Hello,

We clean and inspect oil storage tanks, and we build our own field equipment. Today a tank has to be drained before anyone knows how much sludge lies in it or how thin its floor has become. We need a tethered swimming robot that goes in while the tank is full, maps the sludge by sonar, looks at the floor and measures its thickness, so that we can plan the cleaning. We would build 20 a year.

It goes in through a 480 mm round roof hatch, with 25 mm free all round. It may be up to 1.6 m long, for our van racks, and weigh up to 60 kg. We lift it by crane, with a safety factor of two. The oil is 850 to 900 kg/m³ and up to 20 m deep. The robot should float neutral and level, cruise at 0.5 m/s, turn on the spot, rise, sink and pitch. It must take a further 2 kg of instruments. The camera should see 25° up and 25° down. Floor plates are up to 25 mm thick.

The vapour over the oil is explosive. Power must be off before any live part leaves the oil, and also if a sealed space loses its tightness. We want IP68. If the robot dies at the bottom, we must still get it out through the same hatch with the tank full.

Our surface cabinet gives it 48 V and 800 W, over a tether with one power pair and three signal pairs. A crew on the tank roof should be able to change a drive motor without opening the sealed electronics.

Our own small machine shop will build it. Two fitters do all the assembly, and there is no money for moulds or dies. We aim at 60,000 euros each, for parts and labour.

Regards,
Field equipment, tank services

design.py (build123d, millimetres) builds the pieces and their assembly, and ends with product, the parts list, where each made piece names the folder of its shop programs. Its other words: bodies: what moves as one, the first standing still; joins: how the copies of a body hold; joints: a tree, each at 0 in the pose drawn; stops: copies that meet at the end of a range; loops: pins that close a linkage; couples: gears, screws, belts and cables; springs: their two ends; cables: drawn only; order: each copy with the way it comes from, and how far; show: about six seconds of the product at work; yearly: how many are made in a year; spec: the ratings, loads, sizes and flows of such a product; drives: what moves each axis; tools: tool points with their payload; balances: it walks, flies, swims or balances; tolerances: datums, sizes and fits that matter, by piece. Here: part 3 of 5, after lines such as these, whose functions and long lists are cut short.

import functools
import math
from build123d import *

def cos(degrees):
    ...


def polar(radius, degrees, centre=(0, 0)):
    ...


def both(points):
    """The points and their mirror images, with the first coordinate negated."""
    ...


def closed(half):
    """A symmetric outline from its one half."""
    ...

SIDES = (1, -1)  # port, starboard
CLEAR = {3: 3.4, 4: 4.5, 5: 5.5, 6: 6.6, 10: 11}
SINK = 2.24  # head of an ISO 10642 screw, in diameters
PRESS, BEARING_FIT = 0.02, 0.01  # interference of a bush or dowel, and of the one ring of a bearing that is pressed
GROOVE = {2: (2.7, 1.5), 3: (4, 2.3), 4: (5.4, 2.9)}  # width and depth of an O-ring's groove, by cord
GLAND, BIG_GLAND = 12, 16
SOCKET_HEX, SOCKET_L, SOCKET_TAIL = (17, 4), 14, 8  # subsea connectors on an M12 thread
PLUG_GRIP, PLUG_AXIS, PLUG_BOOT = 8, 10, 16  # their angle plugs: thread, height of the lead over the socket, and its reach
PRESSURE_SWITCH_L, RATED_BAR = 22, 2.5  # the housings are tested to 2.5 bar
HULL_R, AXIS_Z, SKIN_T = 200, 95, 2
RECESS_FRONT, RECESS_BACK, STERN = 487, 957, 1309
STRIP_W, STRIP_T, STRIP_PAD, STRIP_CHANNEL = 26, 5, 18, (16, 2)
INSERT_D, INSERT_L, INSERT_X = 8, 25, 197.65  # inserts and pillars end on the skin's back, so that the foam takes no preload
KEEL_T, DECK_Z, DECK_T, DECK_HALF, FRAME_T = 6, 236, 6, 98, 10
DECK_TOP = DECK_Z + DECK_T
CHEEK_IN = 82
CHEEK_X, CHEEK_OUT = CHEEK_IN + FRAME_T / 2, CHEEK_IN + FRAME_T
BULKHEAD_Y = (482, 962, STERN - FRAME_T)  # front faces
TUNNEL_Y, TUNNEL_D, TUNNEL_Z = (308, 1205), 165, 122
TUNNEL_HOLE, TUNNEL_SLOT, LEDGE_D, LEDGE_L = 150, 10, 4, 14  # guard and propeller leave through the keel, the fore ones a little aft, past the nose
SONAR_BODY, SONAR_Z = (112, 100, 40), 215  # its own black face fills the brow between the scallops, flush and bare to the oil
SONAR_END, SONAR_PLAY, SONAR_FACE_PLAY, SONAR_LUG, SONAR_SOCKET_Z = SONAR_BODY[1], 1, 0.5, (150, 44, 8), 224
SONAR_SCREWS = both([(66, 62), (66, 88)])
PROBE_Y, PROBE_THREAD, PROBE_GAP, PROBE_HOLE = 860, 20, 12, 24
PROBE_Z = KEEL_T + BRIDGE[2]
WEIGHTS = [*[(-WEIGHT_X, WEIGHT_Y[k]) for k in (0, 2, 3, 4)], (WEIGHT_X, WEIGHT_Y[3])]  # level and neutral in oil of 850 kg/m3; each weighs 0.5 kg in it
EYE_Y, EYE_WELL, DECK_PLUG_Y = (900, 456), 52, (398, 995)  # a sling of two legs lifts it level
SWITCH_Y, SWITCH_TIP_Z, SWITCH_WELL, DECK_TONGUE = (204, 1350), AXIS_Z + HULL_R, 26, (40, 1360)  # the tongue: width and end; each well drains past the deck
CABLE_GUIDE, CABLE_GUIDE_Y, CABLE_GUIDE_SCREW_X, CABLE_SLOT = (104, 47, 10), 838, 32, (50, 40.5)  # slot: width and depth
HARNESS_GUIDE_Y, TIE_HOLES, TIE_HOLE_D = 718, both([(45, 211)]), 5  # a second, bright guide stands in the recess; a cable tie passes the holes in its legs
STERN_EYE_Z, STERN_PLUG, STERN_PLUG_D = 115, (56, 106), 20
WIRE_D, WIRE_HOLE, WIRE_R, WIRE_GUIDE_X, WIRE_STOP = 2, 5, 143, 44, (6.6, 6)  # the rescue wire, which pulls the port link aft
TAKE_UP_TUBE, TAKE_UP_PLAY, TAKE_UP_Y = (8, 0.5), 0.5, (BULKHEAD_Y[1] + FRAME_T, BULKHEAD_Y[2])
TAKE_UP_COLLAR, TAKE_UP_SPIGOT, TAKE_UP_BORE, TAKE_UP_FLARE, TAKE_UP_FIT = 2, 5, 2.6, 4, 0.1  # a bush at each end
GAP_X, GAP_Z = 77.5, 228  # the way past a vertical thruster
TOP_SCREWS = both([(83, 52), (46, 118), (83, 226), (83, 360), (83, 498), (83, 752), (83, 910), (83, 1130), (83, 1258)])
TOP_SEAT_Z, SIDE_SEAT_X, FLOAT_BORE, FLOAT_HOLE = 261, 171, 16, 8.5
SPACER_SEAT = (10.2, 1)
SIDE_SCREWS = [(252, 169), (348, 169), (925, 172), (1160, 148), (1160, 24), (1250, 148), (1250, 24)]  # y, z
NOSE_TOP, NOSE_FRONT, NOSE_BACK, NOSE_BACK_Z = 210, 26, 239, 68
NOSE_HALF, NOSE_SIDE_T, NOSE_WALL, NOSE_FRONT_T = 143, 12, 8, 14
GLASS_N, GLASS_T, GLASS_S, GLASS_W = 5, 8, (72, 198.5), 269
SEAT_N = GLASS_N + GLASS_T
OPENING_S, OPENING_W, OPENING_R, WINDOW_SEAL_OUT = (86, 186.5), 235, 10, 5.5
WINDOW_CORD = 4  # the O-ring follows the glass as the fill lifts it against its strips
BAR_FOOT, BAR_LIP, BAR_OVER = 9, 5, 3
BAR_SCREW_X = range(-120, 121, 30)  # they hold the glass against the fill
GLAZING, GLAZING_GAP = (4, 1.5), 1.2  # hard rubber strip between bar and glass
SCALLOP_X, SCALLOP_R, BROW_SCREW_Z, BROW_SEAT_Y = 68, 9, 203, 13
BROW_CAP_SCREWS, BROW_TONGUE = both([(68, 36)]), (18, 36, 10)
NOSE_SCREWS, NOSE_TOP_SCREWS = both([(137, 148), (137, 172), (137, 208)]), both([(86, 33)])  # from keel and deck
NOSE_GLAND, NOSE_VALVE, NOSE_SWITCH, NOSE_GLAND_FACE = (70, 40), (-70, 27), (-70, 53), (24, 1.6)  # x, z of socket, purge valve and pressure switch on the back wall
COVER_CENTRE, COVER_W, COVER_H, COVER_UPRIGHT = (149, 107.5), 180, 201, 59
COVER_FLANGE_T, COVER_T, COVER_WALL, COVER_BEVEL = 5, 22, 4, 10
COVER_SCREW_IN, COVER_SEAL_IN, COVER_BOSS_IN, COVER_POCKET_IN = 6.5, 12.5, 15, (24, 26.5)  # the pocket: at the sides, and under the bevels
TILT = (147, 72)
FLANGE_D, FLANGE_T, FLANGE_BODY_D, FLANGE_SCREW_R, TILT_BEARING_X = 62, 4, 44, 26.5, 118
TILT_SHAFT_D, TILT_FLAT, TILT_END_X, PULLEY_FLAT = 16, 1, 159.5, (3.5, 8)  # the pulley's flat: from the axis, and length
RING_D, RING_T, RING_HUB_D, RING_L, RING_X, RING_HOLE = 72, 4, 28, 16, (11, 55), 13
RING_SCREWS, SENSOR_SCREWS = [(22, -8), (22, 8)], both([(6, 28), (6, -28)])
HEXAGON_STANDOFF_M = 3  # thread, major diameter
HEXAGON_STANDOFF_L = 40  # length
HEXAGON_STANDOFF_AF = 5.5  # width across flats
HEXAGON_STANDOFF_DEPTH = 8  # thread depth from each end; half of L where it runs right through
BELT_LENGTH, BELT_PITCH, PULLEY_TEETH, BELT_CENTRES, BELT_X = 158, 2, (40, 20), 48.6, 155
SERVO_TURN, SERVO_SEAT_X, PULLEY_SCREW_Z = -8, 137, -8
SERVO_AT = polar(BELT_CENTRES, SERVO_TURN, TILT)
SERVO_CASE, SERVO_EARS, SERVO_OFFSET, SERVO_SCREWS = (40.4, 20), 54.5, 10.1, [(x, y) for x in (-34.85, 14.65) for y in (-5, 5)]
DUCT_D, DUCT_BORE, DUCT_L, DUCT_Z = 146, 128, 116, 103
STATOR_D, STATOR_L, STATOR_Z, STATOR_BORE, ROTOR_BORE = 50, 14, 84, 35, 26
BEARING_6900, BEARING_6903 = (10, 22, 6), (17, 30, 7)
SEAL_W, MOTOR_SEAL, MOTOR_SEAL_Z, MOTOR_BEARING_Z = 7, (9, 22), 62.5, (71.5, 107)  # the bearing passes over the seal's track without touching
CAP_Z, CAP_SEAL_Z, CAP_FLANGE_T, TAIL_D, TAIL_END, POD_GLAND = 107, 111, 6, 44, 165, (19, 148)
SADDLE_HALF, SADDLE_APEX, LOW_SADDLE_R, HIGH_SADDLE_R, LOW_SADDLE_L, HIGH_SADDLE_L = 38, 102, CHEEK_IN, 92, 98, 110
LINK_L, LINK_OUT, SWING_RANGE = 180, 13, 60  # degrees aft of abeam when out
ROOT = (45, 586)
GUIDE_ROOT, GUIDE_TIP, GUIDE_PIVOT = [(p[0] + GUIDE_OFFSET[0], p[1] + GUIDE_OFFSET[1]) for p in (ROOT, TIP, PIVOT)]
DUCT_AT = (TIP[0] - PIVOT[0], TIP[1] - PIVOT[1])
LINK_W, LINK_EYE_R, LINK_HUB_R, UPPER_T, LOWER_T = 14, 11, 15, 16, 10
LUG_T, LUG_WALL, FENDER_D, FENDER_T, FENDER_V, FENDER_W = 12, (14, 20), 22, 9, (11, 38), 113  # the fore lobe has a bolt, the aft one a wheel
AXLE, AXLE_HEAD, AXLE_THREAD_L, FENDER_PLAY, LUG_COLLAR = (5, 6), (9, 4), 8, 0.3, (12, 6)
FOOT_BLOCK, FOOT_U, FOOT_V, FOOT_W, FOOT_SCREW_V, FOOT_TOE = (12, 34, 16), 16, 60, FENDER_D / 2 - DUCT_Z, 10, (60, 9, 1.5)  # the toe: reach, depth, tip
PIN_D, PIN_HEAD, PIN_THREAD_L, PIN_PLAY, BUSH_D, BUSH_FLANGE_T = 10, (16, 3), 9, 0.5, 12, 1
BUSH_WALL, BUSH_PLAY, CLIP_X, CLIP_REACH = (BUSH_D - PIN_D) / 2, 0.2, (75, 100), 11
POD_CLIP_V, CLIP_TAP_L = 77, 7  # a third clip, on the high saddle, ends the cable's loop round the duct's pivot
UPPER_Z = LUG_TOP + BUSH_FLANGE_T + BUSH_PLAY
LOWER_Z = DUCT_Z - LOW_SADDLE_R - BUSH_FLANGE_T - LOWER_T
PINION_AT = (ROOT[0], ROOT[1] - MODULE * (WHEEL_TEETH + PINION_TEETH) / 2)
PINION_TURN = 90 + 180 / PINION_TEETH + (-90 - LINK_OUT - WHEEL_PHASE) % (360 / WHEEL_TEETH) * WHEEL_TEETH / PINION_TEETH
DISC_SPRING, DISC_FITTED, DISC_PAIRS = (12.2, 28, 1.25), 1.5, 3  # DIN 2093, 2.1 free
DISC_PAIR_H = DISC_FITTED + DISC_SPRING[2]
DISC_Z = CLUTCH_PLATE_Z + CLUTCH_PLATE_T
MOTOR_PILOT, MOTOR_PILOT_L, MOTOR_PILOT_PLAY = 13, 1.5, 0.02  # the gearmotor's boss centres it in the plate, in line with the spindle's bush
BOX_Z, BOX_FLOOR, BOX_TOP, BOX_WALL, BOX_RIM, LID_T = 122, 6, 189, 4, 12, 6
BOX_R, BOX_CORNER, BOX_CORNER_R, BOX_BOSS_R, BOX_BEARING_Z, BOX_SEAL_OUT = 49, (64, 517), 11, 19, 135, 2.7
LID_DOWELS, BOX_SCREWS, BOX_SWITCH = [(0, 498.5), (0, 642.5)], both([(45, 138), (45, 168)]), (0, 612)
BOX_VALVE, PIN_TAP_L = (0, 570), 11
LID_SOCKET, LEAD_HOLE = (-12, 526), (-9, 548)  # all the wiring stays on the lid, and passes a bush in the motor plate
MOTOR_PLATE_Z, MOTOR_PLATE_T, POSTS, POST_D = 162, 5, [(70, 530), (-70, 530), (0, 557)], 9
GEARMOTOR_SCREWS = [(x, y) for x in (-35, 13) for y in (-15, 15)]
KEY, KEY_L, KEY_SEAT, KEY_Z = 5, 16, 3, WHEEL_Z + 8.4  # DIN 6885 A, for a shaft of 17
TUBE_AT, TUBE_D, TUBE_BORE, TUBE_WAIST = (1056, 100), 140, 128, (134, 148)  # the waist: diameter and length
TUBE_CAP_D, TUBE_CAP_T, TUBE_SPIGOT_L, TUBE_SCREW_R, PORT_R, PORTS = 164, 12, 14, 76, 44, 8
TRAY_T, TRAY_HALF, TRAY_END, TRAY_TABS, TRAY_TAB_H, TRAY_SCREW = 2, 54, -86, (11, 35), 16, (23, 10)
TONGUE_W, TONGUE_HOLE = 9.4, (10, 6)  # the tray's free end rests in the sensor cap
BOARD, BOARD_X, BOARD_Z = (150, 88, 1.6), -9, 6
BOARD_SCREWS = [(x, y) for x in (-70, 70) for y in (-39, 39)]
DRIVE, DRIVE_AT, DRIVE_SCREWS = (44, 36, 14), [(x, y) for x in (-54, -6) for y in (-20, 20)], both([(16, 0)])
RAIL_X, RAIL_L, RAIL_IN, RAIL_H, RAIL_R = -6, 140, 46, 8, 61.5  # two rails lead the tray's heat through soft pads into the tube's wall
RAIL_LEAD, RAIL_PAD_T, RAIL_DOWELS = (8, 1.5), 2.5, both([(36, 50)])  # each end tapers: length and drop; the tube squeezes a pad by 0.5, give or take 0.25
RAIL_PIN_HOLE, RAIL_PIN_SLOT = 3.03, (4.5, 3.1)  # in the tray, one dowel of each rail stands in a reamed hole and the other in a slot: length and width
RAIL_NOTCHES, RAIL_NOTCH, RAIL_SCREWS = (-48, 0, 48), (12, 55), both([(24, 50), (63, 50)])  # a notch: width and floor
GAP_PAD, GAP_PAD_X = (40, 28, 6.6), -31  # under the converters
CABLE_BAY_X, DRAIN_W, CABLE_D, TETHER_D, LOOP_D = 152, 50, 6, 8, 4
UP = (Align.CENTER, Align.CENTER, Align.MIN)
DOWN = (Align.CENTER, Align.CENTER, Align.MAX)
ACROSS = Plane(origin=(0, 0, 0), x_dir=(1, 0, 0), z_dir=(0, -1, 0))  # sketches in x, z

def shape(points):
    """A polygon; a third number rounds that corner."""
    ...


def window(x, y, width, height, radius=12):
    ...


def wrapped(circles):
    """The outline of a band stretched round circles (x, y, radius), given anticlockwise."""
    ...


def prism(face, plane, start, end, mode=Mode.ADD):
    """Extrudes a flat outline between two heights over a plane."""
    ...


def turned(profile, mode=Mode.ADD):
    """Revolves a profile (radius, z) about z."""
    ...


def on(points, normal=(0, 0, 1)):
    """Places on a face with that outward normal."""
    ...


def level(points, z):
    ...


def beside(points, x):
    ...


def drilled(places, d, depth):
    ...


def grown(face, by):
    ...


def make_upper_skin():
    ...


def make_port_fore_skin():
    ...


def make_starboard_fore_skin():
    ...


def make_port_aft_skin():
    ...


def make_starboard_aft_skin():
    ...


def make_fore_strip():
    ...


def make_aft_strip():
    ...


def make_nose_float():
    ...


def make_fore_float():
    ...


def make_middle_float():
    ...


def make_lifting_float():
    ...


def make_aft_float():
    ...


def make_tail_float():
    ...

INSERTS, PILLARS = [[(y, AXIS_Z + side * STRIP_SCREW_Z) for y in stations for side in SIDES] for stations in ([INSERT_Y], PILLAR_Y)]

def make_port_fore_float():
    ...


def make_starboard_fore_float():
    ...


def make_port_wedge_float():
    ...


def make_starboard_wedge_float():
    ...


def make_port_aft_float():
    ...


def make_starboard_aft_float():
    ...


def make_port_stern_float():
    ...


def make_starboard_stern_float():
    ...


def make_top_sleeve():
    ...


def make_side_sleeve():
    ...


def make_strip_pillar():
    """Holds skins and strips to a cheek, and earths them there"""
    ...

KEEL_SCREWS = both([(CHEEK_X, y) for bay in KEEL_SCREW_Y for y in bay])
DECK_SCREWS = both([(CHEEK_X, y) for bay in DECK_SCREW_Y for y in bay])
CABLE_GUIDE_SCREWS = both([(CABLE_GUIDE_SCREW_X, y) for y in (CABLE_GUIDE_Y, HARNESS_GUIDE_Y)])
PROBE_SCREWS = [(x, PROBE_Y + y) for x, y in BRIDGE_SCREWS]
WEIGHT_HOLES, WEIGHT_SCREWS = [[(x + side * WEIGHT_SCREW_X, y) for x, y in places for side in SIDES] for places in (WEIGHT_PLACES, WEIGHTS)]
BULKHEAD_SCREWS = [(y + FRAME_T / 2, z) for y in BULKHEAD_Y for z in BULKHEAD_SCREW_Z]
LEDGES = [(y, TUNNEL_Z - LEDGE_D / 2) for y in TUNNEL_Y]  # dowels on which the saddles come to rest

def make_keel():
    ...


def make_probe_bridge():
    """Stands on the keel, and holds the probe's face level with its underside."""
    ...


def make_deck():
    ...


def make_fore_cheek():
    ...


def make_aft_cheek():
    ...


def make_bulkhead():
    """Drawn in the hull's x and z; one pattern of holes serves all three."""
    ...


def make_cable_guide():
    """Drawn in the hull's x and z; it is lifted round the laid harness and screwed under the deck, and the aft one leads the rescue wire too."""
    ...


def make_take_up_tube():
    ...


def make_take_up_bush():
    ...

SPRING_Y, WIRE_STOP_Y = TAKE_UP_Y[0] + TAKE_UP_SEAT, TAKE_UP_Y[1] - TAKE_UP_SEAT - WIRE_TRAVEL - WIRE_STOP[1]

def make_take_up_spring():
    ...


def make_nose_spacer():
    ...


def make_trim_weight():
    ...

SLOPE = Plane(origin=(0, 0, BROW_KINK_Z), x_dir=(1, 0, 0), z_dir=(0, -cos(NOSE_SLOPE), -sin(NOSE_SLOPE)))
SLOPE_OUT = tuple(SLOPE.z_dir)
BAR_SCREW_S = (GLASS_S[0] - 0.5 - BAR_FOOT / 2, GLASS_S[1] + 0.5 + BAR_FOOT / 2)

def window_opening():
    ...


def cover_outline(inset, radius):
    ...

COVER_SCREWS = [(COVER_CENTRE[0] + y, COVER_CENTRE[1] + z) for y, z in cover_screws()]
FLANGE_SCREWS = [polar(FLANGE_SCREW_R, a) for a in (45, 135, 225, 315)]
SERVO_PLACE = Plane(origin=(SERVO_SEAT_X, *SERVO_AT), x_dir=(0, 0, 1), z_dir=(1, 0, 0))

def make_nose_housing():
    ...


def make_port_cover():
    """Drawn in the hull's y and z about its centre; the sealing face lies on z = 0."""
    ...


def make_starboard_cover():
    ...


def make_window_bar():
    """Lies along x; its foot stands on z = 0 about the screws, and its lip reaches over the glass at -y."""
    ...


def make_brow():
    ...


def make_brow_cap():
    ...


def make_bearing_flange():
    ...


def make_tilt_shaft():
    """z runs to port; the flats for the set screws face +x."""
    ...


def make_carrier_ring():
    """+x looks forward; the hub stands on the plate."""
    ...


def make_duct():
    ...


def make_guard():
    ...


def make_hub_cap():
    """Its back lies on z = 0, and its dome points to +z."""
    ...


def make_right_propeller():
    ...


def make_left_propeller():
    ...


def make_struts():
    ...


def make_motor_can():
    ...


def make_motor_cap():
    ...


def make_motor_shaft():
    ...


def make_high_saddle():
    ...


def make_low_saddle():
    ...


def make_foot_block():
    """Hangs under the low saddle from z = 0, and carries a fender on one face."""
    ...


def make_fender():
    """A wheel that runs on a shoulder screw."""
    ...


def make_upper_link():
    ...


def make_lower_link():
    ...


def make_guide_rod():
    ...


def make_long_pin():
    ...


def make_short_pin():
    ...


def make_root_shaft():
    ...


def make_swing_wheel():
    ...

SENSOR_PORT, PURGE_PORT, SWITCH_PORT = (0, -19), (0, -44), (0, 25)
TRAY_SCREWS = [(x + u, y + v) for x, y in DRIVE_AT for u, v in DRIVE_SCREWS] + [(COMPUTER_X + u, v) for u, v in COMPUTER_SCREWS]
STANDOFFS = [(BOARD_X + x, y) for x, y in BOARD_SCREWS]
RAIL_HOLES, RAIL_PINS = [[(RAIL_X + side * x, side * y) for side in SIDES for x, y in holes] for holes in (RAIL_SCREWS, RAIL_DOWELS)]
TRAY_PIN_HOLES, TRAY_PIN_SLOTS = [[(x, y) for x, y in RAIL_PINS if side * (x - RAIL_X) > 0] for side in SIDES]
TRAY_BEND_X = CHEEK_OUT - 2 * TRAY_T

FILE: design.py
def tray_floor(end):
    """The tray's outline, with its two tabs running out to end."""
    inner, outer = TRAY_TABS
    tongue = [(1 - CHEEK_OUT - TONGUE_HOLE[1], TONGUE_W / 4), (-CHEEK_OUT - 2, TONGUE_W / 2), (TRAY_END, TONGUE_W / 2, 2)]
    half = [*tongue, (TRAY_END, TRAY_HALF, 3), (76, TRAY_HALF, 3), (76, outer, 2), (end, outer), (end, inner), (70, inner, 3)]
    return shape(half + [(x, -y, *r) for x, y, *r in reversed(half)])


def make_tray():
    """Its top lies on z = 0, along the tube's axis; two tabs are bent up against the gland cap."""
    inner, outer = TRAY_TABS
    t, x = TRAY_T, CHEEK_OUT
    with BuildPart() as tray:
        prism(tray_floor(TRAY_BEND_X), Plane.XY, -t, 0)
        tab = shape([(TRAY_BEND_X - 1, -t), (x, -t, 2 * t), (x, TRAY_TAB_H), (x - t, TRAY_TAB_H), (x - t, 0, t), (TRAY_BEND_X - 1, 0)])
        prism(tab, ACROSS, inner, outer)
        prism(tab, ACROSS, -outer, -inner)
        drilled(on(beside(both([TRAY_SCREW]), x), (1, 0, 0)), CLEAR[4], t)
        drilled(on(level(TRAY_SCREWS + RAIL_HOLES, 0)), CLEAR[3], t)
        drilled(on(level(STANDOFFS, 0)), 4.2, t)
        drilled(on(level(TRAY_PIN_HOLES, 0)), RAIL_PIN_HOLE, t)
        with BuildSketch():
            with Locations(*TRAY_PIN_SLOTS):
                SlotOverall(*RAIL_PIN_SLOT)
        extrude(amount=-t, mode=Mode.SUBTRACT)
    return tray.part


def rail_blank(radius):
    with BuildPart() as blank:
        revolve(shape(closed([(RAIL_L / 2 - RAIL_LEAD[0], radius), (RAIL_L / 2, radius - RAIL_LEAD[1]), (RAIL_L / 2, RAIL_IN / 2)])), Axis.X, 30)
        prism(shape([(RAIL_IN, 0), (TUBE_D, 0), (TUBE_D, RAIL_H), (RAIL_IN, RAIL_H)]), Plane.YZ, -RAIL_L, RAIL_L, Mode.INTERSECT)
    return blank.part


def make_heat_rail():
    """Lies along x on the tray's edge; its back follows the tube's bore, and leads pass through its notches."""
    width, floor = RAIL_NOTCH
    with BuildPart() as rail:
        add(rail_blank(RAIL_R))
        for x in RAIL_NOTCHES:
            prism(window(x, RAIL_R, width, 2 * (RAIL_R - floor), 4.5), Plane.XY, 0, RAIL_H, Mode.SUBTRACT)
        drilled(on(level(RAIL_SCREWS, RAIL_H)), 3, RAIL_H)
        drilled(on(level(RAIL_DOWELS, RAIL_H)), 3 - PRESS, RAIL_H)
    return rail.part


def make_power_board():
    with BuildPart() as board:
        Box(*BOARD, align=UP)
        drilled(on(level(BOARD_SCREWS, BOARD[2])), 3.2, BOARD[2])
    return board.part


# ---------------------------------------------------------------- standard parts


def screw(head, d, length, socket):
    """head: the profile from the axis at its top to the shank."""
    tip = 0.12 * d
    with BuildPart() as part:
        turned([*head, (d / 2, tip - length), (d / 2 - tip, -length), (0, -length)])
        with BuildSketch(Plane.XY.offset(head[0][1])):
            RegularPolygon(socket / 2, 6, major_radius=False)
        extrude(amount=-0.4 * d, mode=Mode.SUBTRACT)
    return part.part


@functools.cache
def make_cap_screw(d, length):  # ISO 4762
    r, key = {3: (2.75, 2.5), 4: (3.5, 3), 5: (4.25, 4)}[d]
    return screw([(0, d), (0.9 * r, d), (r, 0.9 * d), (r, 0), (d / 2, 0)], d, length, key)


@functools.cache
def make_button_screw(d, length):  # ISO 7380
    r, h = 0.95 * d, 0.55 * d
    return screw([(0, h), (0.45 * r, h), (0.85 * r, 0.5 * h), (r, 0.15 * h), (r, 0), (d / 2, 0)], d, length, {3: 2, 4: 2.5}[d])


@functools.cache
def make_sunk_screw(d, length):  # ISO 10642
    return screw([(0, 0), (SINK * d / 2, 0), (d / 2, (1 - SINK) * d / 2)], d, length, {3: 2, 4: 2.5, 5: 3}[d])


@functools.cache
def make_set_screw(d, length):  # ISO 4026
    return screw([(0, 0), (d / 2, 0)], d, length, d / 2)

def make_hexagon_standoff_standoff():
    up = (Align.CENTER, Align.CENTER, Align.MIN)
    with BuildPart() as standoff:
        Cylinder(0.59 * HEXAGON_STANDOFF_AF, HEXAGON_STANDOFF_L, align=up)
        chamfer(standoff.edges().filter_by(GeomType.CIRCLE), 0.08 * HEXAGON_STANDOFF_AF)  # turned ends, which cut the hexagon's corners
        with BuildSketch():
            RegularPolygon(HEXAGON_STANDOFF_AF / 2, 6, major_radius=False, rotation=30)
        extrude(amount=HEXAGON_STANDOFF_L, mode=Mode.INTERSECT)
        with Locations((0, 0, 0), (0, 0, HEXAGON_STANDOFF_L - HEXAGON_STANDOFF_DEPTH)):
            Cylinder(HEXAGON_STANDOFF_M / 2, HEXAGON_STANDOFF_DEPTH, align=up, mode=Mode.SUBTRACT)  # threads, at their major diameter
    return standoff.part


def make_shoulder_screw():
    """Its shoulder seats on z = 0, with the M4 thread below."""
    (d, length), (head, high) = AXLE, AXLE_HEAD
    return screw([(0, length + high), (head / 2 - 0.4, length + high), (head / 2, length + high - 0.4), (head / 2, length), (d / 2, length), (d / 2, 0), (2, 0)], 4, AXLE_THREAD_L, 2.5)


def make_hexagon_bolt(d, length, across, high):  # ISO 4017
    with BuildPart() as bolt:
        turned([(0, 0), (d / 2, 0), (d / 2, 0.12 * d - length), (0.38 * d, -length), (0, -length)])
        with BuildSketch():
            RegularPolygon(across / 2, 6, major_radius=False)
        extrude(amount=high)
    return bolt.part


def make_fill_plug():
    return screw([(0, 4.5), (8, 4.5), (8.5, 4), (8.5, 0), (GLAND / 2, 0)], GLAND, 12, 6)


def make_disc_spring():
    """As fitted; its outer edge bears on z = 0."""
    bore, outside, t = DISC_SPRING
    with BuildPart() as spring:
        turned([(outside / 2, 0), (outside / 2, t), (bore / 2, DISC_FITTED), (bore / 2, DISC_FITTED - t)])
    return spring.part


def make_tapping_screw(d=3.5, length=22):
    with BuildPart() as part:
        turned([(0, 2.9), (2.25, 2.9), (3.3, 1.7), (3.3, 0), (d / 2, 0), (d / 2, 2.8 - length), (0.35, -length), (0, -length)])
        with Locations((0, 0, 2.9), Location((0, 0, 2.9), 90)):
            Box(3.6, 0.8, 1.5, align=DOWN, mode=Mode.SUBTRACT)
    return part.part


@functools.cache
def make_ring(bore, outside, height, z=0):
    """Washers, inserts, standoffs and bearing rings."""
    with BuildPart() as ring:
        turned([(bore / 2, z), (outside / 2, z), (outside / 2, z + height), (bore / 2, z + height)])
    return ring.part


def make_inner_ring(bearing):
    bore, outside, width = bearing
    return make_ring(bore, bore + 0.32 * (outside - bore), width)


def make_outer_ring(bearing):
    bore, outside, width = bearing
    return make_ring(bore + 0.37 * (outside - bore), outside, width)


@functools.cache
def make_nut(d, across, height, collar=0):
    with BuildPart() as nut:
        with BuildSketch():
            RegularPolygon(across / 2, 6, major_radius=False)
        extrude(amount=height)
        Cylinder(0.47 * across, height + collar, align=UP)
        Cylinder(d / 2, height + collar, align=UP, mode=Mode.SUBTRACT)
    return nut.part


@functools.cache
def make_dowel(d, length):  # ISO 2338
    with BuildPart() as pin:
        Cylinder(d / 2, length, align=UP)
        chamfer(pin.edges().filter_by(GeomType.CIRCLE), 0.1 * d)
    return pin.part


def make_key():
    with BuildPart() as key:
        with BuildSketch(Plane.YZ):
            SlotOverall(KEY_L, KEY, rotation=90)
        extrude(amount=KEY)
    return key.part


GLAND_L = {GLAND: 22, BIG_GLAND: 25}


@functools.cache
def make_gland(d):
    across, top = d + 3, GLAND_L[d]
    r, bore = across / 2 + 0.8, d / 2 - 2.7
    with BuildPart() as gland:
        turned([(bore, -8), (d / 2, -8), (d / 2, 0), (across / 2 - 1.9, 0), (across / 2 - 1.9, 5.5), (r, 5.5), (r, top - 5), (r - 2.3, top), (bore, top)])
        with BuildSketch():
            RegularPolygon(across / 2, 6, major_radius=False)
            Circle(bore, mode=Mode.SUBTRACT)
        extrude(amount=3.5)
    return gland.part


def make_o_ring(bore, cord):
    with BuildPart() as ring:
        Torus((bore + cord) / 2, cord / 2)
    return ring.part


def make_laid_o_ring(outline, cord):
    """An O-ring as it lies in a groove that is not round."""
    path = outline.outer_wire()
    with BuildPart() as ring:
        with BuildSketch(Plane(origin=path @ 0, z_dir=path % 0)):
            Circle(cord / 2)
        sweep(path=path)
    return ring.part


@functools.cache
def make_lip_seal(bore, outside):
    """Two sprung lips, back to back: one keeps the oil out, the other the fill in."""
    r, h, w = bore / 2, (outside - bore) / 2, SEAL_W
    half = [(1, 0.06), (0.93, 0), (0.76, 0), (0.72, 0.05), (0.72, 0.38), (0.3, 0.38), (0.26, 0.3), (0.4, 0.2), (0.36, 0.05), (0.23, 0.02), (0, 0.17), (0.16, 0.42)]
    with BuildPart() as seal:
        turned([(r + a * h, b * w) for a, b in half] + [(r + a * h, (1 - b) * w) for a, b in reversed(half)])
    return seal.part


def make_bush(length, bore=PIN_D):
    r, end, flange = bore / 2 + BUSH_WALL, BUSH_FLANGE_T - length, {8: 15, 10: 18, 12: 20}[bore] / 2
    with BuildPart() as bush:
        turned([(bore / 2, end), (r - 0.4, end), (r, end + 0.8), (r, 0), (flange, 0), (flange, BUSH_FLANGE_T), (bore / 2, BUSH_FLANGE_T)])
    return bush.part


def make_wire_eye():
    """Swaged on the wire's end, which comes from -z."""
    with BuildPart() as eye:
        Cylinder(2.5, 16, align=UP)
        with Locations(Location((0, 0, 21), (90, 0, 0))):
            Torus(6, 2)
        drilled(on([(0, 0, 0)], (0, 0, -1)), WIRE_D, 12)
    return eye.part


CLIP_T = 1.2


def make_cable_clip():
    """A P-clip: its legs lie on z = 0 about the screw, and its loop stands at +y."""
    centre = (CLIP_REACH, CABLE_D / 2 + CLIP_T)
    with BuildPart() as clip:
        with BuildSketch(Plane.YZ):
            with Locations(centre):
                Circle(centre[1])
            add(shape([(-5, 0), (CLIP_REACH, 0), (CLIP_REACH, 2 * CLIP_T), (-5, 2 * CLIP_T)]))
            with Locations(centre):
                Circle(CABLE_D / 2, mode=Mode.SUBTRACT)
        extrude(amount=5, both=True)
        drilled(on([(0, 0, 2 * CLIP_T)]), 4.4, 2 * CLIP_T)
    return clip.part


def make_eye_bolt():  # DIN 580 M10
    with BuildPart() as bolt:
        turned([(0, -17), (4.1, -17), (5, -16.1), (5, 0), (12.5, 0), (12.5, 3.6), (2.8, 8), (0, 8)])
        with Locations(Location((0, 0, 22.5), (90, 0, 0))):
            Torus(17.5, 5)
    return bolt.part


# ---------------------------------------------------------------- bought units

WINDING_L = 4


def make_stator():
    with BuildPart() as stack:
        add(make_ring(STATOR_BORE, STATOR_D, STATOR_L))
        with PolarLocations(STATOR_BORE / 2, 18):
            Box(2.4, 1.2, STATOR_L, align=UP, mode=Mode.SUBTRACT)
    return stack.part


def make_windings():
    inner, outer = STATOR_BORE / 2 + 1.3, STATOR_D / 2 - 1.6
    with BuildPart() as windings:
        for z, way in ((0, -1), (STATOR_L, 1)):
            turned([(inner, z), (outer, z), (outer, z + way * (WINDING_L - 1.2)), (outer - 1.2, z + way * WINDING_L), (inner + 1.2, z + way * WINDING_L), (inner, z + way * (WINDING_L - 1.2))])
    return windings.part


def make_hall_board():
    with BuildPart() as board:
        add(make_ring(STATOR_BORE + 0.8, STATOR_D - 4, 1.2, STATOR_L + WINDING_L))
        Box(STATOR_D, STATOR_D, 100, align=(Align.MAX, Align.CENTER, Align.CENTER), mode=Mode.SUBTRACT)
    return board.part


def make_rotor():
    outer = STATOR_BORE / 2 - 0.6
    with BuildPart() as rotor:
        add(make_ring(ROTOR_BORE, 2 * outer, STATOR_L + 4, -2))
        with Locations((0, 0, STATOR_L / 2)):
            with PolarLocations(outer, 20):
                Box(4, 0.5, STATOR_L + 4, mode=Mode.SUBTRACT)  # between the magnets
    return rotor.part


GEARMOTOR_BOX, GEARMOTOR_CAN, GEARMOTOR_END_X = (58, 40, 33), (31.5, 52), -100


def make_gearmotor():
    (length, width, height), boss = GEARMOTOR_BOX, (MOTOR_PILOT - MOTOR_PILOT_PLAY) / 2
    with BuildPart() as motor:
        prism(window(-11, 0, length, width, 3), Plane.XY, -height, 0)
        turned([(0, 0), (boss, 0), (boss, MOTOR_PILOT_L - 0.3), (boss - 0.3, MOTOR_PILOT_L), (0, MOTOR_PILOT_L)])
        with Locations(*on([(-40, 0, -height / 2)], (-1, 0, 0))):
            Cylinder(GEARMOTOR_CAN[0] / 2, GEARMOTOR_CAN[1], align=UP)
        with Locations(*[(GEARMOTOR_END_X, side * 10, -height / 2) for side in SIDES]):
            Box(9, 0.5, 2.8, align=(Align.MIN, Align.CENTER, Align.CENTER))  # tags
        drilled(on([(0, 0, MOTOR_PILOT_L)]), 8.1, height + MOTOR_PILOT_L)
        drilled(on(level(GEARMOTOR_SCREWS, 0)), 4, 6)
    return motor.part


def make_gearmotor_shaft():
    with BuildPart() as shaft:
        with Locations((0, 0, -GEARMOTOR_BOX[2])):
            add(make_dowel(8, GEARMOTOR_BOX[2] + 15))
        with Locations((7, 0, 3)):
            Box(8, 8, 12, align=UP, mode=Mode.SUBTRACT)
    return shaft.part


def make_servo_case():
    with BuildPart() as case:
        prism(window(-SERVO_OFFSET, 0, *SERVO_CASE, 1), Plane.XY, -26.7, 10)
        prism(window(-SERVO_OFFSET, 0, SERVO_EARS, SERVO_CASE[1], 1.6), Plane.XY, 0, 2.5)
        Cylinder(6.5, 11.6, align=UP)
        drilled(on(level(SERVO_SCREWS, 2.5)), 4.4, 2.5)
        drilled(on([(0, 0, 11.6)]), 6.3, 2)
    return case.part


def make_servo_output():
    return make_ring(3, 5.9, 5.8, 9.6)


BELT_W, BELT_LAND, BELT_BACK, BELT_TOOTH = 6, 0.25, 0.38, [(0.22, 0.7), (0.48, 0.47), (0.68, 0)]  # GT2
PULLEY_R = [teeth * BELT_PITCH / (2 * math.pi) for teeth in PULLEY_TEETH]
BELT_LEAN = math.degrees(math.asin((PULLEY_R[0] - PULLEY_R[1]) / BELT_CENTRES))
BELT_RUN = BELT_CENTRES * cos(BELT_LEAN)
BELT_WRAP = PULLEY_R[1] * math.radians(180 - 2 * BELT_LEAN)


def belt_angle(s, k):
    """The angle at pulley k of what lies s along the belt, clockwise from the top of the large pulley."""
    return (BELT_LEAN - 90 - math.degrees((s - 2 * BELT_RUN - BELT_WRAP) / PULLEY_R[0]), 90 - BELT_LEAN - math.degrees((s - BELT_RUN) / PULLEY_R[1]))[k]


def belt_point(s, out):
    large, small = PULLEY_R[0] + out, PULLEY_R[1] + out
    if s < BELT_RUN:
        return polar(s, -BELT_LEAN, polar(large, 90 - BELT_LEAN))
    if s < BELT_RUN + BELT_WRAP:
        return polar(small, belt_angle(s, 1), (BELT_CENTRES, 0))
    if s < 2 * BELT_RUN + BELT_WRAP:
        return polar(s - BELT_RUN - BELT_WRAP, 180 + BELT_LEAN, polar(small, BELT_LEAN - 90, (BELT_CENTRES, 0)))
    return polar(large, belt_angle(s, 0))


def make_belt():
    tooth = [(-u, depth) for u, depth in reversed(BELT_TOOTH)] + BELT_TOOTH
    inside = [belt_point((k + 0.5) * BELT_PITCH + u, -BELT_LAND - depth) for k in range(BELT_LENGTH // BELT_PITCH) for u, depth in tooth]
    with BuildPart() as belt:
        prism(wrapped([(0, 0, PULLEY_R[0] + BELT_BACK), (BELT_CENTRES, 0, PULLEY_R[1] + BELT_BACK)]), Plane.XY, -BELT_W / 2, BELT_W / 2)
        prism(shape(inside), Plane.XY, -BELT_W, BELT_W, Mode.SUBTRACT)
    return belt.part


def pulley(k, bore, hub_d, hub_l, phase=0):
    """The belt runs on z = 0; the hub lies below."""
    r, face = PULLEY_R[k] - BELT_LAND, BELT_W / 2 + 0.5
    with BuildPart() as wheel:
        turned([(bore / 2, -face - 1 - hub_l), (hub_d / 2, -face - 1 - hub_l), (hub_d / 2, -face - 1), (r + 1.5, -face - 1), (r + 1.5, -face), (r, -face), (r, face), (r + 1.5, face), (r + 1.5, face + 1), (bore / 2, face + 1)])
        with PolarLocations(r, PULLEY_TEETH[k], phase):
            Box(1.5, 1.3, 2 * face, mode=Mode.SUBTRACT)
    return wheel.part


def make_large_pulley():
    with BuildPart() as wheel:
        add(pulley(0, 8, 18, 7, 180 + SERVO_TURN + belt_angle(BELT_LENGTH - BELT_PITCH / 2, 0)))
        drilled(on([(9, 0, PULLEY_SCREW_Z)], (1, 0, 0)), 4, 9)
    return wheel.part


SPLINE_END_Z, PULLEY_WEB = -2.6, 2


def make_small_pulley():
    with BuildPart() as wheel:
        add(pulley(1, 3.2, 10, 1.5))
        drilled(on([(0, 0, SPLINE_END_Z)]), 5.9, BELT_W)
        drilled(on([(0, 0, SPLINE_END_Z + PULLEY_WEB)], (0, 0, -1)), 6.2, BELT_W)
    return wheel.part


def make_glass():
    with BuildPart() as glass:
        Box(GLASS_W, GLASS_S[1] - GLASS_S[0], GLASS_T, align=UP)
        chamfer(glass.edges(), 0.5)
    return glass.part


def make_glazing_strip():
    """Hangs from z = 0 at its free thickness; the glass squeezes it by a fifth."""
    with BuildPart() as strip:
        Box(GLASS_W - 1, *GLAZING, align=(Align.CENTER, Align.MIN, Align.MAX))
    return strip.part


LAMP_W, SENSOR_W = 26, 26


def make_camera():
    """z runs along the tilt shaft; it looks along +x."""
    with BuildPart() as camera:
        prism(window(19, 0, 19, 26, 2), Plane.XY, -RING_X[0], RING_X[0])
        with Locations(*on([(28, 0, 0)], (1, 0, 0))):
            Cylinder(8, 12, align=UP)
        drilled(on([(40, 0, 0)], (1, 0, 0)), 12, 1)
        for side in SIDES:
            drilled(on(level(RING_SCREWS, side * RING_X[0]), (0, 0, side)), 3, 6)
    return camera.part


def make_lamp():
    """Screwed to a ring by its face on z = 0."""
    with BuildPart() as lamp:
        prism(window(19, 0, 18, 24, 2), Plane.XY, -LAMP_W, 0)
        with Locations(*on([(28, 0, -LAMP_W / 2)], (1, 0, 0))):
            Cylinder(11, 6, align=UP)
        drilled(on([(34, 0, -LAMP_W / 2)], (1, 0, 0)), 19, 1)
        drilled(on(level(RING_SCREWS, 0)), 3, 6)
    return lamp.part


def make_tilt_sensor():
    with BuildPart() as sensor:
        prism(window(0, 29, 22, 26, 1.5), Plane.XY, 0, SENSOR_W)
        drilled(on(level(SENSOR_SCREWS[:2], 0), (0, 0, -1)), 3, 6)
    return sensor.part


SONAR_LUG_Y = sum(y for _, y in SONAR_SCREWS) / len(SONAR_SCREWS)
BARREL_L = SOCKET_L - SOCKET_HEX[1]


def make_sonar():
    """Drawn in the hull's frame; its lugs lie under the deck."""
    width, length, height = SONAR_BODY
    with BuildPart() as sonar:
        prism(shape(closed([(width / 2, 0), (width / 2, length, 6)])), Plane.XY, SONAR_Z, SONAR_Z + height)
        prism(window(0, SONAR_LUG_Y, *SONAR_LUG[:2], 4), Plane.XY, DECK_Z - SONAR_LUG[2], DECK_Z)
        with Locations(*on([(0, SONAR_END, SONAR_SOCKET_Z)], (0, 1, 0))):
            Cylinder(GLAND / 2, BARREL_L, align=UP)
        drilled(on(level(SONAR_SCREWS, DECK_Z)), 4, SONAR_LUG[2])
    return sonar.part


PROBE_L = 52


def make_probe():
    r, face = PROBE_THREAD / 2, PROBE_GAP - PROBE_Z
    with BuildPart() as probe:
        turned([(0, face), (r, face), (r, 0), (13, 0), (13, 36), (GLAND / 2, PROBE_L - BARREL_L), (GLAND / 2, PROBE_L), (0, PROBE_L)])
    return probe.part


def make_port_fitting(height):
    """A hexagon with an M12 thread below."""
    with BuildPart() as fitting:
        turned([(0, -10), (GLAND / 2, -10), (GLAND / 2, 0), (7, 0), (7, height), (0, height)])
        with BuildSketch():
            RegularPolygon(9.5, 6, major_radius=False)
        extrude(amount=6)
    return fitting.part


def make_pressure_switch():
    """A port fitting that ends in the M12 barrel of its plug."""
    with BuildPart() as switch:
        add(make_port_fitting(PRESSURE_SWITCH_L - BARREL_L))
        Cylinder(GLAND / 2, PRESSURE_SWITCH_L, align=UP)
    return switch.part


def make_socket(tail, length=SOCKET_L, tip=0):
    """A hexagon on z = 0, with an M12 thread above and below; a level switch has a stem with a glass tip instead of the upper one."""
    across, high = SOCKET_HEX
    with BuildPart() as socket:
        turned([(0, -tail), (GLAND / 2, -tail), (GLAND / 2, length - tip), (0, length)])
        with BuildSketch():
            RegularPolygon(across / 2, 6, major_radius=False)
        extrude(amount=high)
    return socket.part


def make_plug(d, top=PLUG_AXIS + 7, axis=PLUG_AXIS, leads=(1,)):
    """It seats on its socket's end at z = 0, with its sleeve below; the moulded lead leaves along +x, and a second one along -x."""
    r = d / 2
    with BuildPart() as plug:
        turned([(0, 0), (r, 0), (r, -PLUG_GRIP), (r + 2.5, -PLUG_GRIP), (r + 2.5, 3), (r + 2, 3), (r + 2, top, 1), (0, top)])
        with Locations(*[on([(0, 0, axis)], (way, 0, 0))[0] for way in leads]):
            Cylinder(5.5, PLUG_BOOT, align=UP)
    return plug.part


DECK_PLUG_H, POD_Z, THROUGH_L = 49, TUNNEL_Z + POD_GLAND[1], PLUG_GRIP + 2


def make_deck_plug():
    return make_plug(GLAND, DECK_PLUG_H - SOCKET_L, POD_Z - DECK_TOP - SOCKET_L)


def make_tether_socket():
    """Sealed through, and plugged at both ends."""
    r, tail = STERN_PLUG_D / 2, FRAME_T + THROUGH_L
    with BuildPart() as socket:
        turned([(0, -tail), (r, -tail), (r, 0), (15, 0), (15, 6), (12, 6), (12, 24), (9.5, 24), (9.5, 10), (0, 10)])
        with Locations((8.5, 0, 10)):
            Box(3, 2.5, 14, align=UP)  # key
        with Locations((0, 0, 10)):
            with PolarLocations(5, 8):
                Cylinder(0.9, 10, align=UP)
    return socket.part


def make_gap_pad():
    """At its free thickness; the board squeezes it by a tenth."""
    with BuildPart() as pad:
        Box(*GAP_PAD, align=UP)
    return pad.part


def make_rail_pad():
    """At its free thickness, on a heat rail's back; its slippery face slides into the tube, which squeezes it by a fifth."""
    with BuildPart() as pad:
        add(rail_blank(RAIL_R + RAIL_PAD_T))
        add(rail_blank(RAIL_R), mode=Mode.SUBTRACT)
    return pad.part


def make_module(size, holes):
    """A potted box that hangs under a plate from z = 0."""
    with BuildPart() as module:
        prism(window(0, 0, *size[:2], 2), Plane.XY, -size[2], 0)
        drilled(on(level(holes, 0)), 3, 6)
    return module.part


# ---------------------------------------------------------------- places

X, Y, Z = Vector(1, 0, 0), Vector(0, 1, 0), Vector(0, 0, 1)


def pose(origin, z_dir, x_dir):
    return Location(Plane(origin=origin, x_dir=x_dir, z_dir=z_dir))


def axis_of(place, local=Z):
    return (place * Pos(local)).position - place.position


def within(frames, places):
    return [frame * place for frame in frames for place in places]


FLIP = Rot(180, 0, 0)
# Thrusters 1 to 4: port, starboard, fore, aft
THRUSTERS = [*[pose((side * DUCT_AT[0], DUCT_AT[1], DUCT_Z), Y, -X) for side in SIDES], pose((0, TUNNEL_Y[0], TUNNEL_Z), Z, Y), pose((0, TUNNEL_Y[1], TUNNEL_Z), Z, -Y)]
PODS = [t * Rot(0, 0, turn) for t, turn in zip(THRUSTERS, (0, 180, 0, 0))]  # each gland looks toward its cable
OVER_DUCT, UNDER_DUCT = pose((0, 0, 0), Y, -X), pose((0, 0, 0), -Y, X)
HIGH_SADDLES = within(THRUSTERS[:2], [OVER_DUCT])
LOW_SADDLES = within(THRUSTERS[:2], [UNDER_DUCT]) + within(THRUSTERS[2:], [OVER_DUCT, UNDER_DUCT])
LINK_TURN = (LINK_OUT, 180 - LINK_OUT)
ROOTS = [Location((side * ROOT[0], ROOT[1], 0), turn) for side, turn in zip(SIDES, LINK_TURN)]
GUIDES = [Location((side * GUIDE_ROOT[0], GUIDE_ROOT[1], 0), turn) for side, turn in zip(SIDES, LINK_TURN)]
CLIPS = [root * pose((x, 0, UPPER_Z), -Z, -side * X) for root, side in zip(ROOTS, SIDES) for x in CLIP_X]
CLIPS += [pose((side * DUCT_AT[0], DUCT_AT[1] + POD_CLIP_V, DUCT_Z + HIGH_SADDLE_R), Z, side * Y) for side in SIDES]
FOOT_AT = (DUCT_AT[0] + FOOT_U, DUCT_AT[1] + FOOT_V)
FENDERS = [place for side in SIDES for place in on(
    [(side * (DUCT_AT[0] + LUG_WALL[1]), DUCT_AT[1] + FENDER_V[1], DUCT_Z + FENDER_W), (side * (FOOT_AT[0] + FOOT_BLOCK[0] / 2), FOOT_AT[1], DUCT_Z + FOOT_W)], side * X)]
LUG_BOLTS = [pose((side * (DUCT_AT[0] + LUG_WALL[1]), DUCT_AT[1] + FENDER_V[0], DUCT_Z + FENDER_W), side * X, Y) for side in SIDES]  # they take the earthing clamp on deck
PINION = Location((*PINION_AT, 0), PINION_TURN)
DISCS = [Pos(0, 0, DISC_Z + pair * DISC_PAIR_H + k * DISC_SPRING[2] + pair % 2 * DISC_FITTED) * Rot(180 * pair, 0, 0) for pair in range(DISC_PAIRS) for k in range(2)]
GEARMOTOR = Pos(*PINION_AT, MOTOR_PLATE_Z)
CARRIER = pose((0, *TILT), X, -Y)
FLANGES = [pose((side * TILT_BEARING_X, *TILT), side * X, SLOPE_OUT) for side in SIDES]
RINGS = [pose((side * x, *TILT), side * X, -Y) for side in SIDES for x in RING_X]
COVERS = [pose((side * NOSE_HALF, *COVER_CENTRE), side * X, side * Y) for side in SIDES]
SERVO = SERVO_PLACE.location
BELT = pose((BELT_X, *TILT), X, (0, SERVO_AT[0] - TILT[0], SERVO_AT[1] - TILT[1]))
LARGE_PULLEY = CARRIER * Pos(0, 0, BELT_X)
SMALL_PULLEY = BELT * Pos(BELT_CENTRES, 0) * Rot(0, 0, belt_angle(BELT_RUN // BELT_PITCH * BELT_PITCH + 1.5 * BELT_PITCH, 1))
BARS = [SLOPE.location * Pos(0, -s, -SEAT_N) * Rot(0, 0, turn) for s, turn in zip(BAR_SCREW_S, (0, 180))]
CAPS = [pose((side * CHEEK_OUT, *TUBE_AT), side * X, side * Y) for side in SIDES]
TRAY = Pos(0, *TUBE_AT)
NOSE_PORT_Y = NOSE_BACK - NOSE_GLAND_FACE[1]
# Sockets of the port and starboard thruster, the nose and the swing box; each plug's lead leaves along its x
UNIT_SOCKETS = [*[pod * pose((POD_GLAND[0], 0, POD_GLAND[1]), X, side * Y) for pod, side in zip(PODS, SIDES)], pose((NOSE_GLAND[0], NOSE_PORT_Y, NOSE_GLAND[1]), Y, Z), pose((*LID_SOCKET, BOX_TOP + LID_T), Z, Y)]
DECK_SOCKETS = [pose((0, y, DECK_TOP), Z, way) for y, way in zip(DECK_PLUG_Y, (-Y, Y))]
THROUGH_Y = STERN - FRAME_T - THROUGH_L
# The harness's plugs: on these four, under the deck's two sockets, on sonar and probe
HARNESS = [*[socket * Pos(0, 0, SOCKET_L) for socket in UNIT_SOCKETS], *[pose((0, y, DECK_Z - THROUGH_L), -Z, way) for y, way in zip(DECK_PLUG_Y, (Y, X))],
           pose((0, SONAR_END + BARREL_L, SONAR_SOCKET_Z), Y, -X), pose((0, PROBE_Y, PROBE_Z + PROBE_L), Z, Y)]
# The safety loop's plugs, from the stern: aft level switch, pressure switches of tube and swing box, fore level switch, pressure switch of the nose
PRESSURE_SWITCHES = [CAPS[1] * Pos(*SWITCH_PORT, TUBE_CAP_T), pose((*BOX_SWITCH, BOX_Z), -Z, X), pose((NOSE_SWITCH[0], NOSE_PORT_Y, NOSE_SWITCH[1]), Y, Z)]
TUBE_LOOP, BOX_LOOP, NOSE_LOOP = [switch * Pos(0, 0, PRESSURE_SWITCH_L) for switch in PRESSURE_SWITCHES]
FORE_LOOP, AFT_LOOP = [pose((0, y, DECK_Z - THROUGH_L), -Z, X) for y in SWITCH_Y]
TETHER_PLUG = pose((STERN_PLUG[0], THROUGH_Y, STERN_PLUG[1]), -Y, -Z)
WIRE_ROOT = ROOTS[0] * pose((WIRE_R, -LINK_W / 2, UPPER_Z + UPPER_T / 2), -Y, X)
WIRE_END = pose((GAP_X, STERN + 40, GAP_Z), Y, X)  # clear of the stern when the links slip forward
RAILS = [TRAY * Location((RAIL_X, 0, 0), turn) for turn in (0, 180)]
STRIPS = [pose((side * HULL_R, 0, AXIS_Z), side * X, Y) for side in SIDES]


def each_side(points, x):
    """Places on the port and then the starboard side, looking outward."""
    return [place for side in SIDES for place in on(beside(points, side * x), side * X)]


if __name__ == "__main__":
    fore_strip, aft_strip, fore_cheek, aft_cheek, bulkhead, trim_weight = make_fore_strip(), make_aft_strip(), make_fore_cheek(), make_aft_cheek(), make_bulkhead(), make_trim_weight()
    window_bar, bearing_flange, carrier_ring, lamp = make_window_bar(), make_bearing_flange(), make_carrier_ring(), make_lamp()
    duct, guard, hub_cap, struts, motor_can, motor_cap, motor_shaft = make_duct(), make_guard(), make_hub_cap(), make_struts(), make_motor_can(), make_motor_cap(), make_motor_shaft()
    right_propeller, left_propeller, high_saddle, low_saddle = make_right_propeller(), make_left_propeller(), make_high_saddle(), make_low_saddle()
    stator, windings, hall_board, rotor, tapping_screw = make_stator(), make_windings(), make_hall_board(), make_rotor(), make_tapping_screw()
    foot_block, fender, upper_link, lower_link, guide_rod = make_foot_block(), make_fender(), make_upper_link(), make_lower_link(), make_guide_rod()
    long_pin, short_pin, long_bush, short_bush, root_shaft, swing_wheel, key = make_long_pin(), make_short_pin(), make_bush(15), make_bush(10), make_root_shaft(), make_swing_wheel(), make_key()
    motor_o_ring, tube_o_ring, cover_o_ring = make_o_ring(STATOR_D - 2 * GROOVE[2][1], 2), make_o_ring(TUBE_BORE - 2 * GROOVE[3][1], 3), make_laid_o_ring(cover_outline(COVER_SEAL_IN, 8), 2)
    eye_bolt, cable_clip, deck_plug, thruster_drive = make_eye_bolt(), make_cable_clip(), make_deck_plug(), make_module(DRIVE, DRIVE_SCREWS)
    top_sleeve, side_sleeve, nose_spacer, glazing_strip, purge_valve = make_top_sleeve(), make_side_sleeve(), make_nose_spacer(), make_glazing_strip(), make_port_fitting(26)
    unit_socket, deck_socket, harness_plug, fill_plug = make_socket(SOCKET_TAIL), make_socket(DECK_T + THROUGH_L), make_plug(GLAND), make_fill_plug()
    strip_pillar, heat_rail, axle, lug_bolt, ring_tie = make_strip_pillar(), make_heat_rail(), make_shoulder_screw(), make_hexagon_bolt(6, 12, 10, 4), make_hexagon_standoff_standoff()
    level_switch, pressure_switch, loop_plug = make_socket(DECK_T + THROUGH_L, SWITCH_TIP_Z - DECK_TOP, GLAND / 2), make_pressure_switch(), make_plug(GLAND, leads=SIDES)
    cable_guide, take_up_bush, disc_spring, rail_pad = make_cable_guide(), make_take_up_bush(), make_disc_spring(), make_rail_pad()
    valves = [CAPS[1] * Pos(*PURGE_PORT, TUBE_CAP_T), pose((NOSE_VALVE[0], NOSE_PORT_Y, NOSE_VALVE[1]), Y, X), pose((*BOX_VALVE, BOX_Z), -Z, X)]
    tip_bushes = within(ROOTS, [Pos(LINK_L, 0, UPPER_Z) * FLIP])
    guide_bushes = within(GUIDES, [Pos(x, 0, UPPER_Z) * FLIP for x in (0, LINK_L)])
    motor_bearings = within(THRUSTERS, [Pos(0, 0, z) for z in MOTOR_BEARING_Z])
    root_bearings = within(ROOTS, [Pos(0, 0, z) for z in (BOX_BEARING_Z, BOX_TOP)])
    root_ends = within(ROOTS, [Pos(0, 0, LOWER_Z) * FLIP, Pos(0, 0, UPPER_Z + UPPER_T)])
    float_seats = on(level(TOP_SCREWS, TOP_SEAT_Z)) + each_side(SIDE_SCREWS, SIDE_SEAT_X)
    eyes = [pose((0, EYE_Y[0], DECK_TOP), Z, Y), pose((0, STERN, STERN_EYE_Z), Y, Z), pose((0, EYE_Y[1], DECK_TOP), Z, Y)]
    assembly = Compound(children=[
        Location() * make_keel(),  # Keel-1
        Pos(0, 0, DECK_Z) * make_deck(),  # Deck-1

        *[pose((x, 0, 0), X, Y) * fore_cheek for x in (CHEEK_IN, -CHEEK_OUT)],  # Fore cheek
        *[pose((x, 0, 0), X, Y) * aft_cheek for x in (CHEEK_IN, -CHEEK_OUT)],  # Aft cheek
        *[pose((0, y + FRAME_T, 0), -Y, X) * bulkhead for y in BULKHEAD_Y],  # Bulkhead
        *[place * Pos(0, 0, -LEDGE_L) * make_dowel(LEDGE_D, LEDGE_L) for place in each_side(LEDGES, CHEEK_OUT)],  # Ledge dowel
        *[Pos(x, y, KEEL_T) * trim_weight for x, y in WEIGHTS],  # Trim weight
        *[place * make_sunk_screw(5, 16) for place in on(level(KEEL_SCREWS, 0), -Z)],  # Keel screw
        *[place * make_sunk_screw(5, 16) for place in on(level(WEIGHT_SCREWS, 0), -Z)],  # Weight screw
        *[place * make_sunk_screw(5, 16) for place in on(level(DECK_SCREWS, DECK_TOP))],  # Deck screw
        *[place * make_sunk_screw(5, 20) for place in each_side(BULKHEAD_SCREWS, CHEEK_OUT)],  # Bulkhead screw
        pose((0, CABLE_GUIDE_Y + CABLE_GUIDE[2] / 2, 0), -Y, X) * cable_guide,  # Cable guide-1
        pose((0, HARNESS_GUIDE_Y + CABLE_GUIDE[2] / 2, 0), -Y, X) * cable_guide,  # Harness guide-1
        *[place * make_sunk_screw(4, 16) for place in on(level(CABLE_GUIDE_SCREWS, DECK_TOP))],  # Cable guide screw
        *[place * eye_bolt for place in eyes],  # Lifting eye
        *[place * Pos(0, 0, -t) * FLIP * make_nut(10, 16, 5) for place, t in zip(eyes, (DECK_T, FRAME_T, DECK_T))],  # Eye nut
        pose((STERN_PLUG[0], STERN, STERN_PLUG[1]), Y, Z) * make_tether_socket(),  # Tether socket-1
        TETHER_PLUG * make_plug(STERN_PLUG_D),  # Tether plug-1
        *[Pos(0, y, DECK_TOP) * level_switch for y in SWITCH_Y],  # Submergence switch
        *[place * pressure_switch for place in PRESSURE_SWITCHES],  # Pressure switch
        *[place * loop_plug for place in (AFT_LOOP, TUBE_LOOP, BOX_LOOP, FORE_LOOP)],  # Loop plug
        NOSE_LOOP * harness_plug,  # End plug-1
        *[place * unit_socket for place in UNIT_SOCKETS],  # Unit socket
        *[place * deck_socket for place in DECK_SOCKETS],  # Deck socket
        *[place * Pos(0, 0, SOCKET_L) * deck_plug for place in DECK_SOCKETS],  # Deck plug
        *[place * harness_plug for place in HARNESS],  # Harness plug
        *[place * make_ring(WIRE_D, *WIRE_STOP) for place in (WIRE_ROOT, pose((GAP_X, WIRE_STOP_Y, GAP_Z), Y, X))],  # Wire stop
        WIRE_END * make_wire_eye(),  # Wire eye-1
        pose((GAP_X, TAKE_UP_Y[0] + TAKE_UP_COLLAR, GAP_Z), Y, X) * make_take_up_tube(),  # Take-up tube-1
        *[pose((GAP_X, y, GAP_Z), side * Y, X) * take_up_bush for y, side in zip(TAKE_UP_Y, SIDES)],  # Take-up bush
        pose((GAP_X, SPRING_Y, GAP_Z), Y, X) * make_take_up_spring(),  # Take-up spring-1
        Location() * make_sonar(),  # Sonar-1
        *[place * make_sunk_screw(4, 12) for place in on(level(SONAR_SCREWS, DECK_TOP))],  # Sonar screw
        Pos(0, PROBE_Y, KEEL_T) * make_probe_bridge(),  # Probe bridge-1
        *[place * make_sunk_screw(5, 16) for place in on(level(PROBE_SCREWS, 0), -Z)],  # Bridge screw
        Pos(0, PROBE_Y, PROBE_Z) * make_probe(),  # Thickness probe-1
        # floats and skins
        Location() * make_nose_float(),  # Nose float-1
        Location() * make_fore_float(),  # Fore float-1
        Location() * make_middle_float(),  # Middle float-1
        Location() * make_lifting_float(),  # Lifting float-1
        Location() * make_aft_float(),  # Aft float-1
        Location() * make_tail_float(),  # Tail float-1
        Location() * make_port_fore_float(),  # Port fore float-1
        Location() * make_starboard_fore_float(),  # Starboard fore float-1
        Location() * make_port_wedge_float(),  # Port wedge float-1
        Location() * make_starboard_wedge_float(),  # Starboard wedge float-1
        Location() * make_port_aft_float(),  # Port aft float-1
        Location() * make_starboard_aft_float(),  # Starboard aft float-1
        Location() * make_port_stern_float(),  # Port stern float-1
        Location() * make_starboard_stern_float(),  # Starboard stern float-1
        *[place * top_sleeve for place in on(level(TOP_SCREWS, DECK_TOP))],  # Top sleeve
        *[place * side_sleeve for place in each_side(SIDE_SCREWS, CHEEK_OUT)],  # Side sleeve
        *[place * make_ring(5.3, 15, 1) for place in float_seats],  # Float washer
        *[place * Pos(0, 0, 1) * make_cap_screw(5, 25) for place in float_seats[:len(TOP_SCREWS)]],  # Top float screw
        *[place * Pos(0, 0, 1) * make_cap_screw(5, 90) for place in float_seats[len(TOP_SCREWS):]],  # Side float screw
        *[place * make_ring(3, INSERT_D, INSERT_L, -INSERT_L) for place in each_side(INSERTS, INSERT_X)],  # Strip insert
        *[place * strip_pillar for place in each_side(PILLARS, CHEEK_OUT)],  # Strip pillar
        Location() * make_upper_skin(),  # Upper skin-1
        Location() * make_port_fore_skin(),  # Port fore skin-1
        Location() * make_starboard_fore_skin(),  # Starboard fore skin-1
        Location() * make_port_aft_skin(),  # Port aft skin-1
        Location() * make_starboard_aft_skin(),  # Starboard aft skin-1
        *[place * fore_strip for place in STRIPS],  # Fore strip
        *[place * aft_strip for place in STRIPS],  # Aft strip
        *[place * make_sunk_screw(3, 16) for place in each_side(INSERTS + PILLARS, HULL_R + STRIP_T)],  # Strip screw
        # nose
        Location() * make_nose_housing(),  # Nose housing-1
        *[place * make_sunk_screw(5, 16) for place in on(level(NOSE_SCREWS, 0), -Z)],  # Nose screw
        *[place * nose_spacer for place in on(level(NOSE_TOP_SCREWS, NOSE_TOP - SPACER_SEAT[1]))],  # Nose spacer
        *[place * make_sunk_screw(5, 40) for place in on(level(NOSE_TOP_SCREWS, DECK_TOP))],  # Nose top screw
        COVERS[0] * make_port_cover(),  # Port cover-1
        COVERS[1] * make_starboard_cover(),  # Starboard cover-1
        *[pose((side * (NOSE_HALF + GROOVE[2][1] - 1), *COVER_CENTRE), X, Y) * cover_o_ring for side in SIDES],  # Cover O-ring
        *[place * make_cap_screw(4, 12) for place in each_side(COVER_SCREWS, NOSE_HALF + COVER_FLANGE_T)],  # Cover screw
        SLOPE.location * Pos(0, 0, WINDOW_CORD / 2 - GROOVE[WINDOW_CORD][1] - SEAT_N) * make_laid_o_ring(grown(window_opening(), WINDOW_SEAL_OUT), WINDOW_CORD),  # Window O-ring-1
        SLOPE.location * Pos(0, -sum(GLASS_S) / 2, -SEAT_N) * make_glass(),  # Window-1
        *[place * window_bar for place in BARS],  # Window bar
        *[place * Pos(0, -BAR_FOOT / 2 - BAR_LIP, GLASS_T + GLAZING_GAP) * glazing_strip for place in BARS],  # Glazing strip
        *[place * make_sunk_screw(3, 16) for place in within(BARS, [Pos(x, 0, GLASS_T + BAR_OVER) for x in BAR_SCREW_X])],  # Bar screw
        Location() * make_brow(),  # Brow-1
        *[place * make_cap_screw(4, 20) for place in on(both([(SCALLOP_X, BROW_SEAT_Y, BROW_SCREW_Z)]), -Y)],  # Brow screw
        Location() * make_brow_cap(),  # Brow cap-1
        *[place * make_ring(4, 5, 8, -8) for place in on(level(BROW_CAP_SCREWS, DECK_Z))],  # Brow insert
        *[place * make_sunk_screw(4, 12) for place in on(level(BROW_CAP_SCREWS, DECK_TOP))],  # Brow cap screw
        # camera tilt
        *[place * bearing_flange for place in FLANGES],  # Bearing flange
        *[place * make_sunk_screw(3, 10) for place in within(FLANGES, on(level(FLANGE_SCREWS, NOSE_HALF - TILT_BEARING_X)))],  # Flange screw
        *[place * make_outer_ring(BEARING_6900) for place in FLANGES],  # Tilt bearing outer
        *[place * make_inner_ring(BEARING_6900) for place in FLANGES],  # Tilt bearing inner
        CARRIER * make_tilt_shaft(),  # Tilt shaft-1
        *[place * carrier_ring for place in RINGS],  # Carrier ring
        *[place * make_set_screw(4, 6) for place in within(RINGS, on([(TILT_SHAFT_D / 2 - TILT_FLAT + 6, 0, (RING_T + RING_L) / 2)], X))],  # Ring set screw
        CARRIER * make_camera(),  # Camera-1
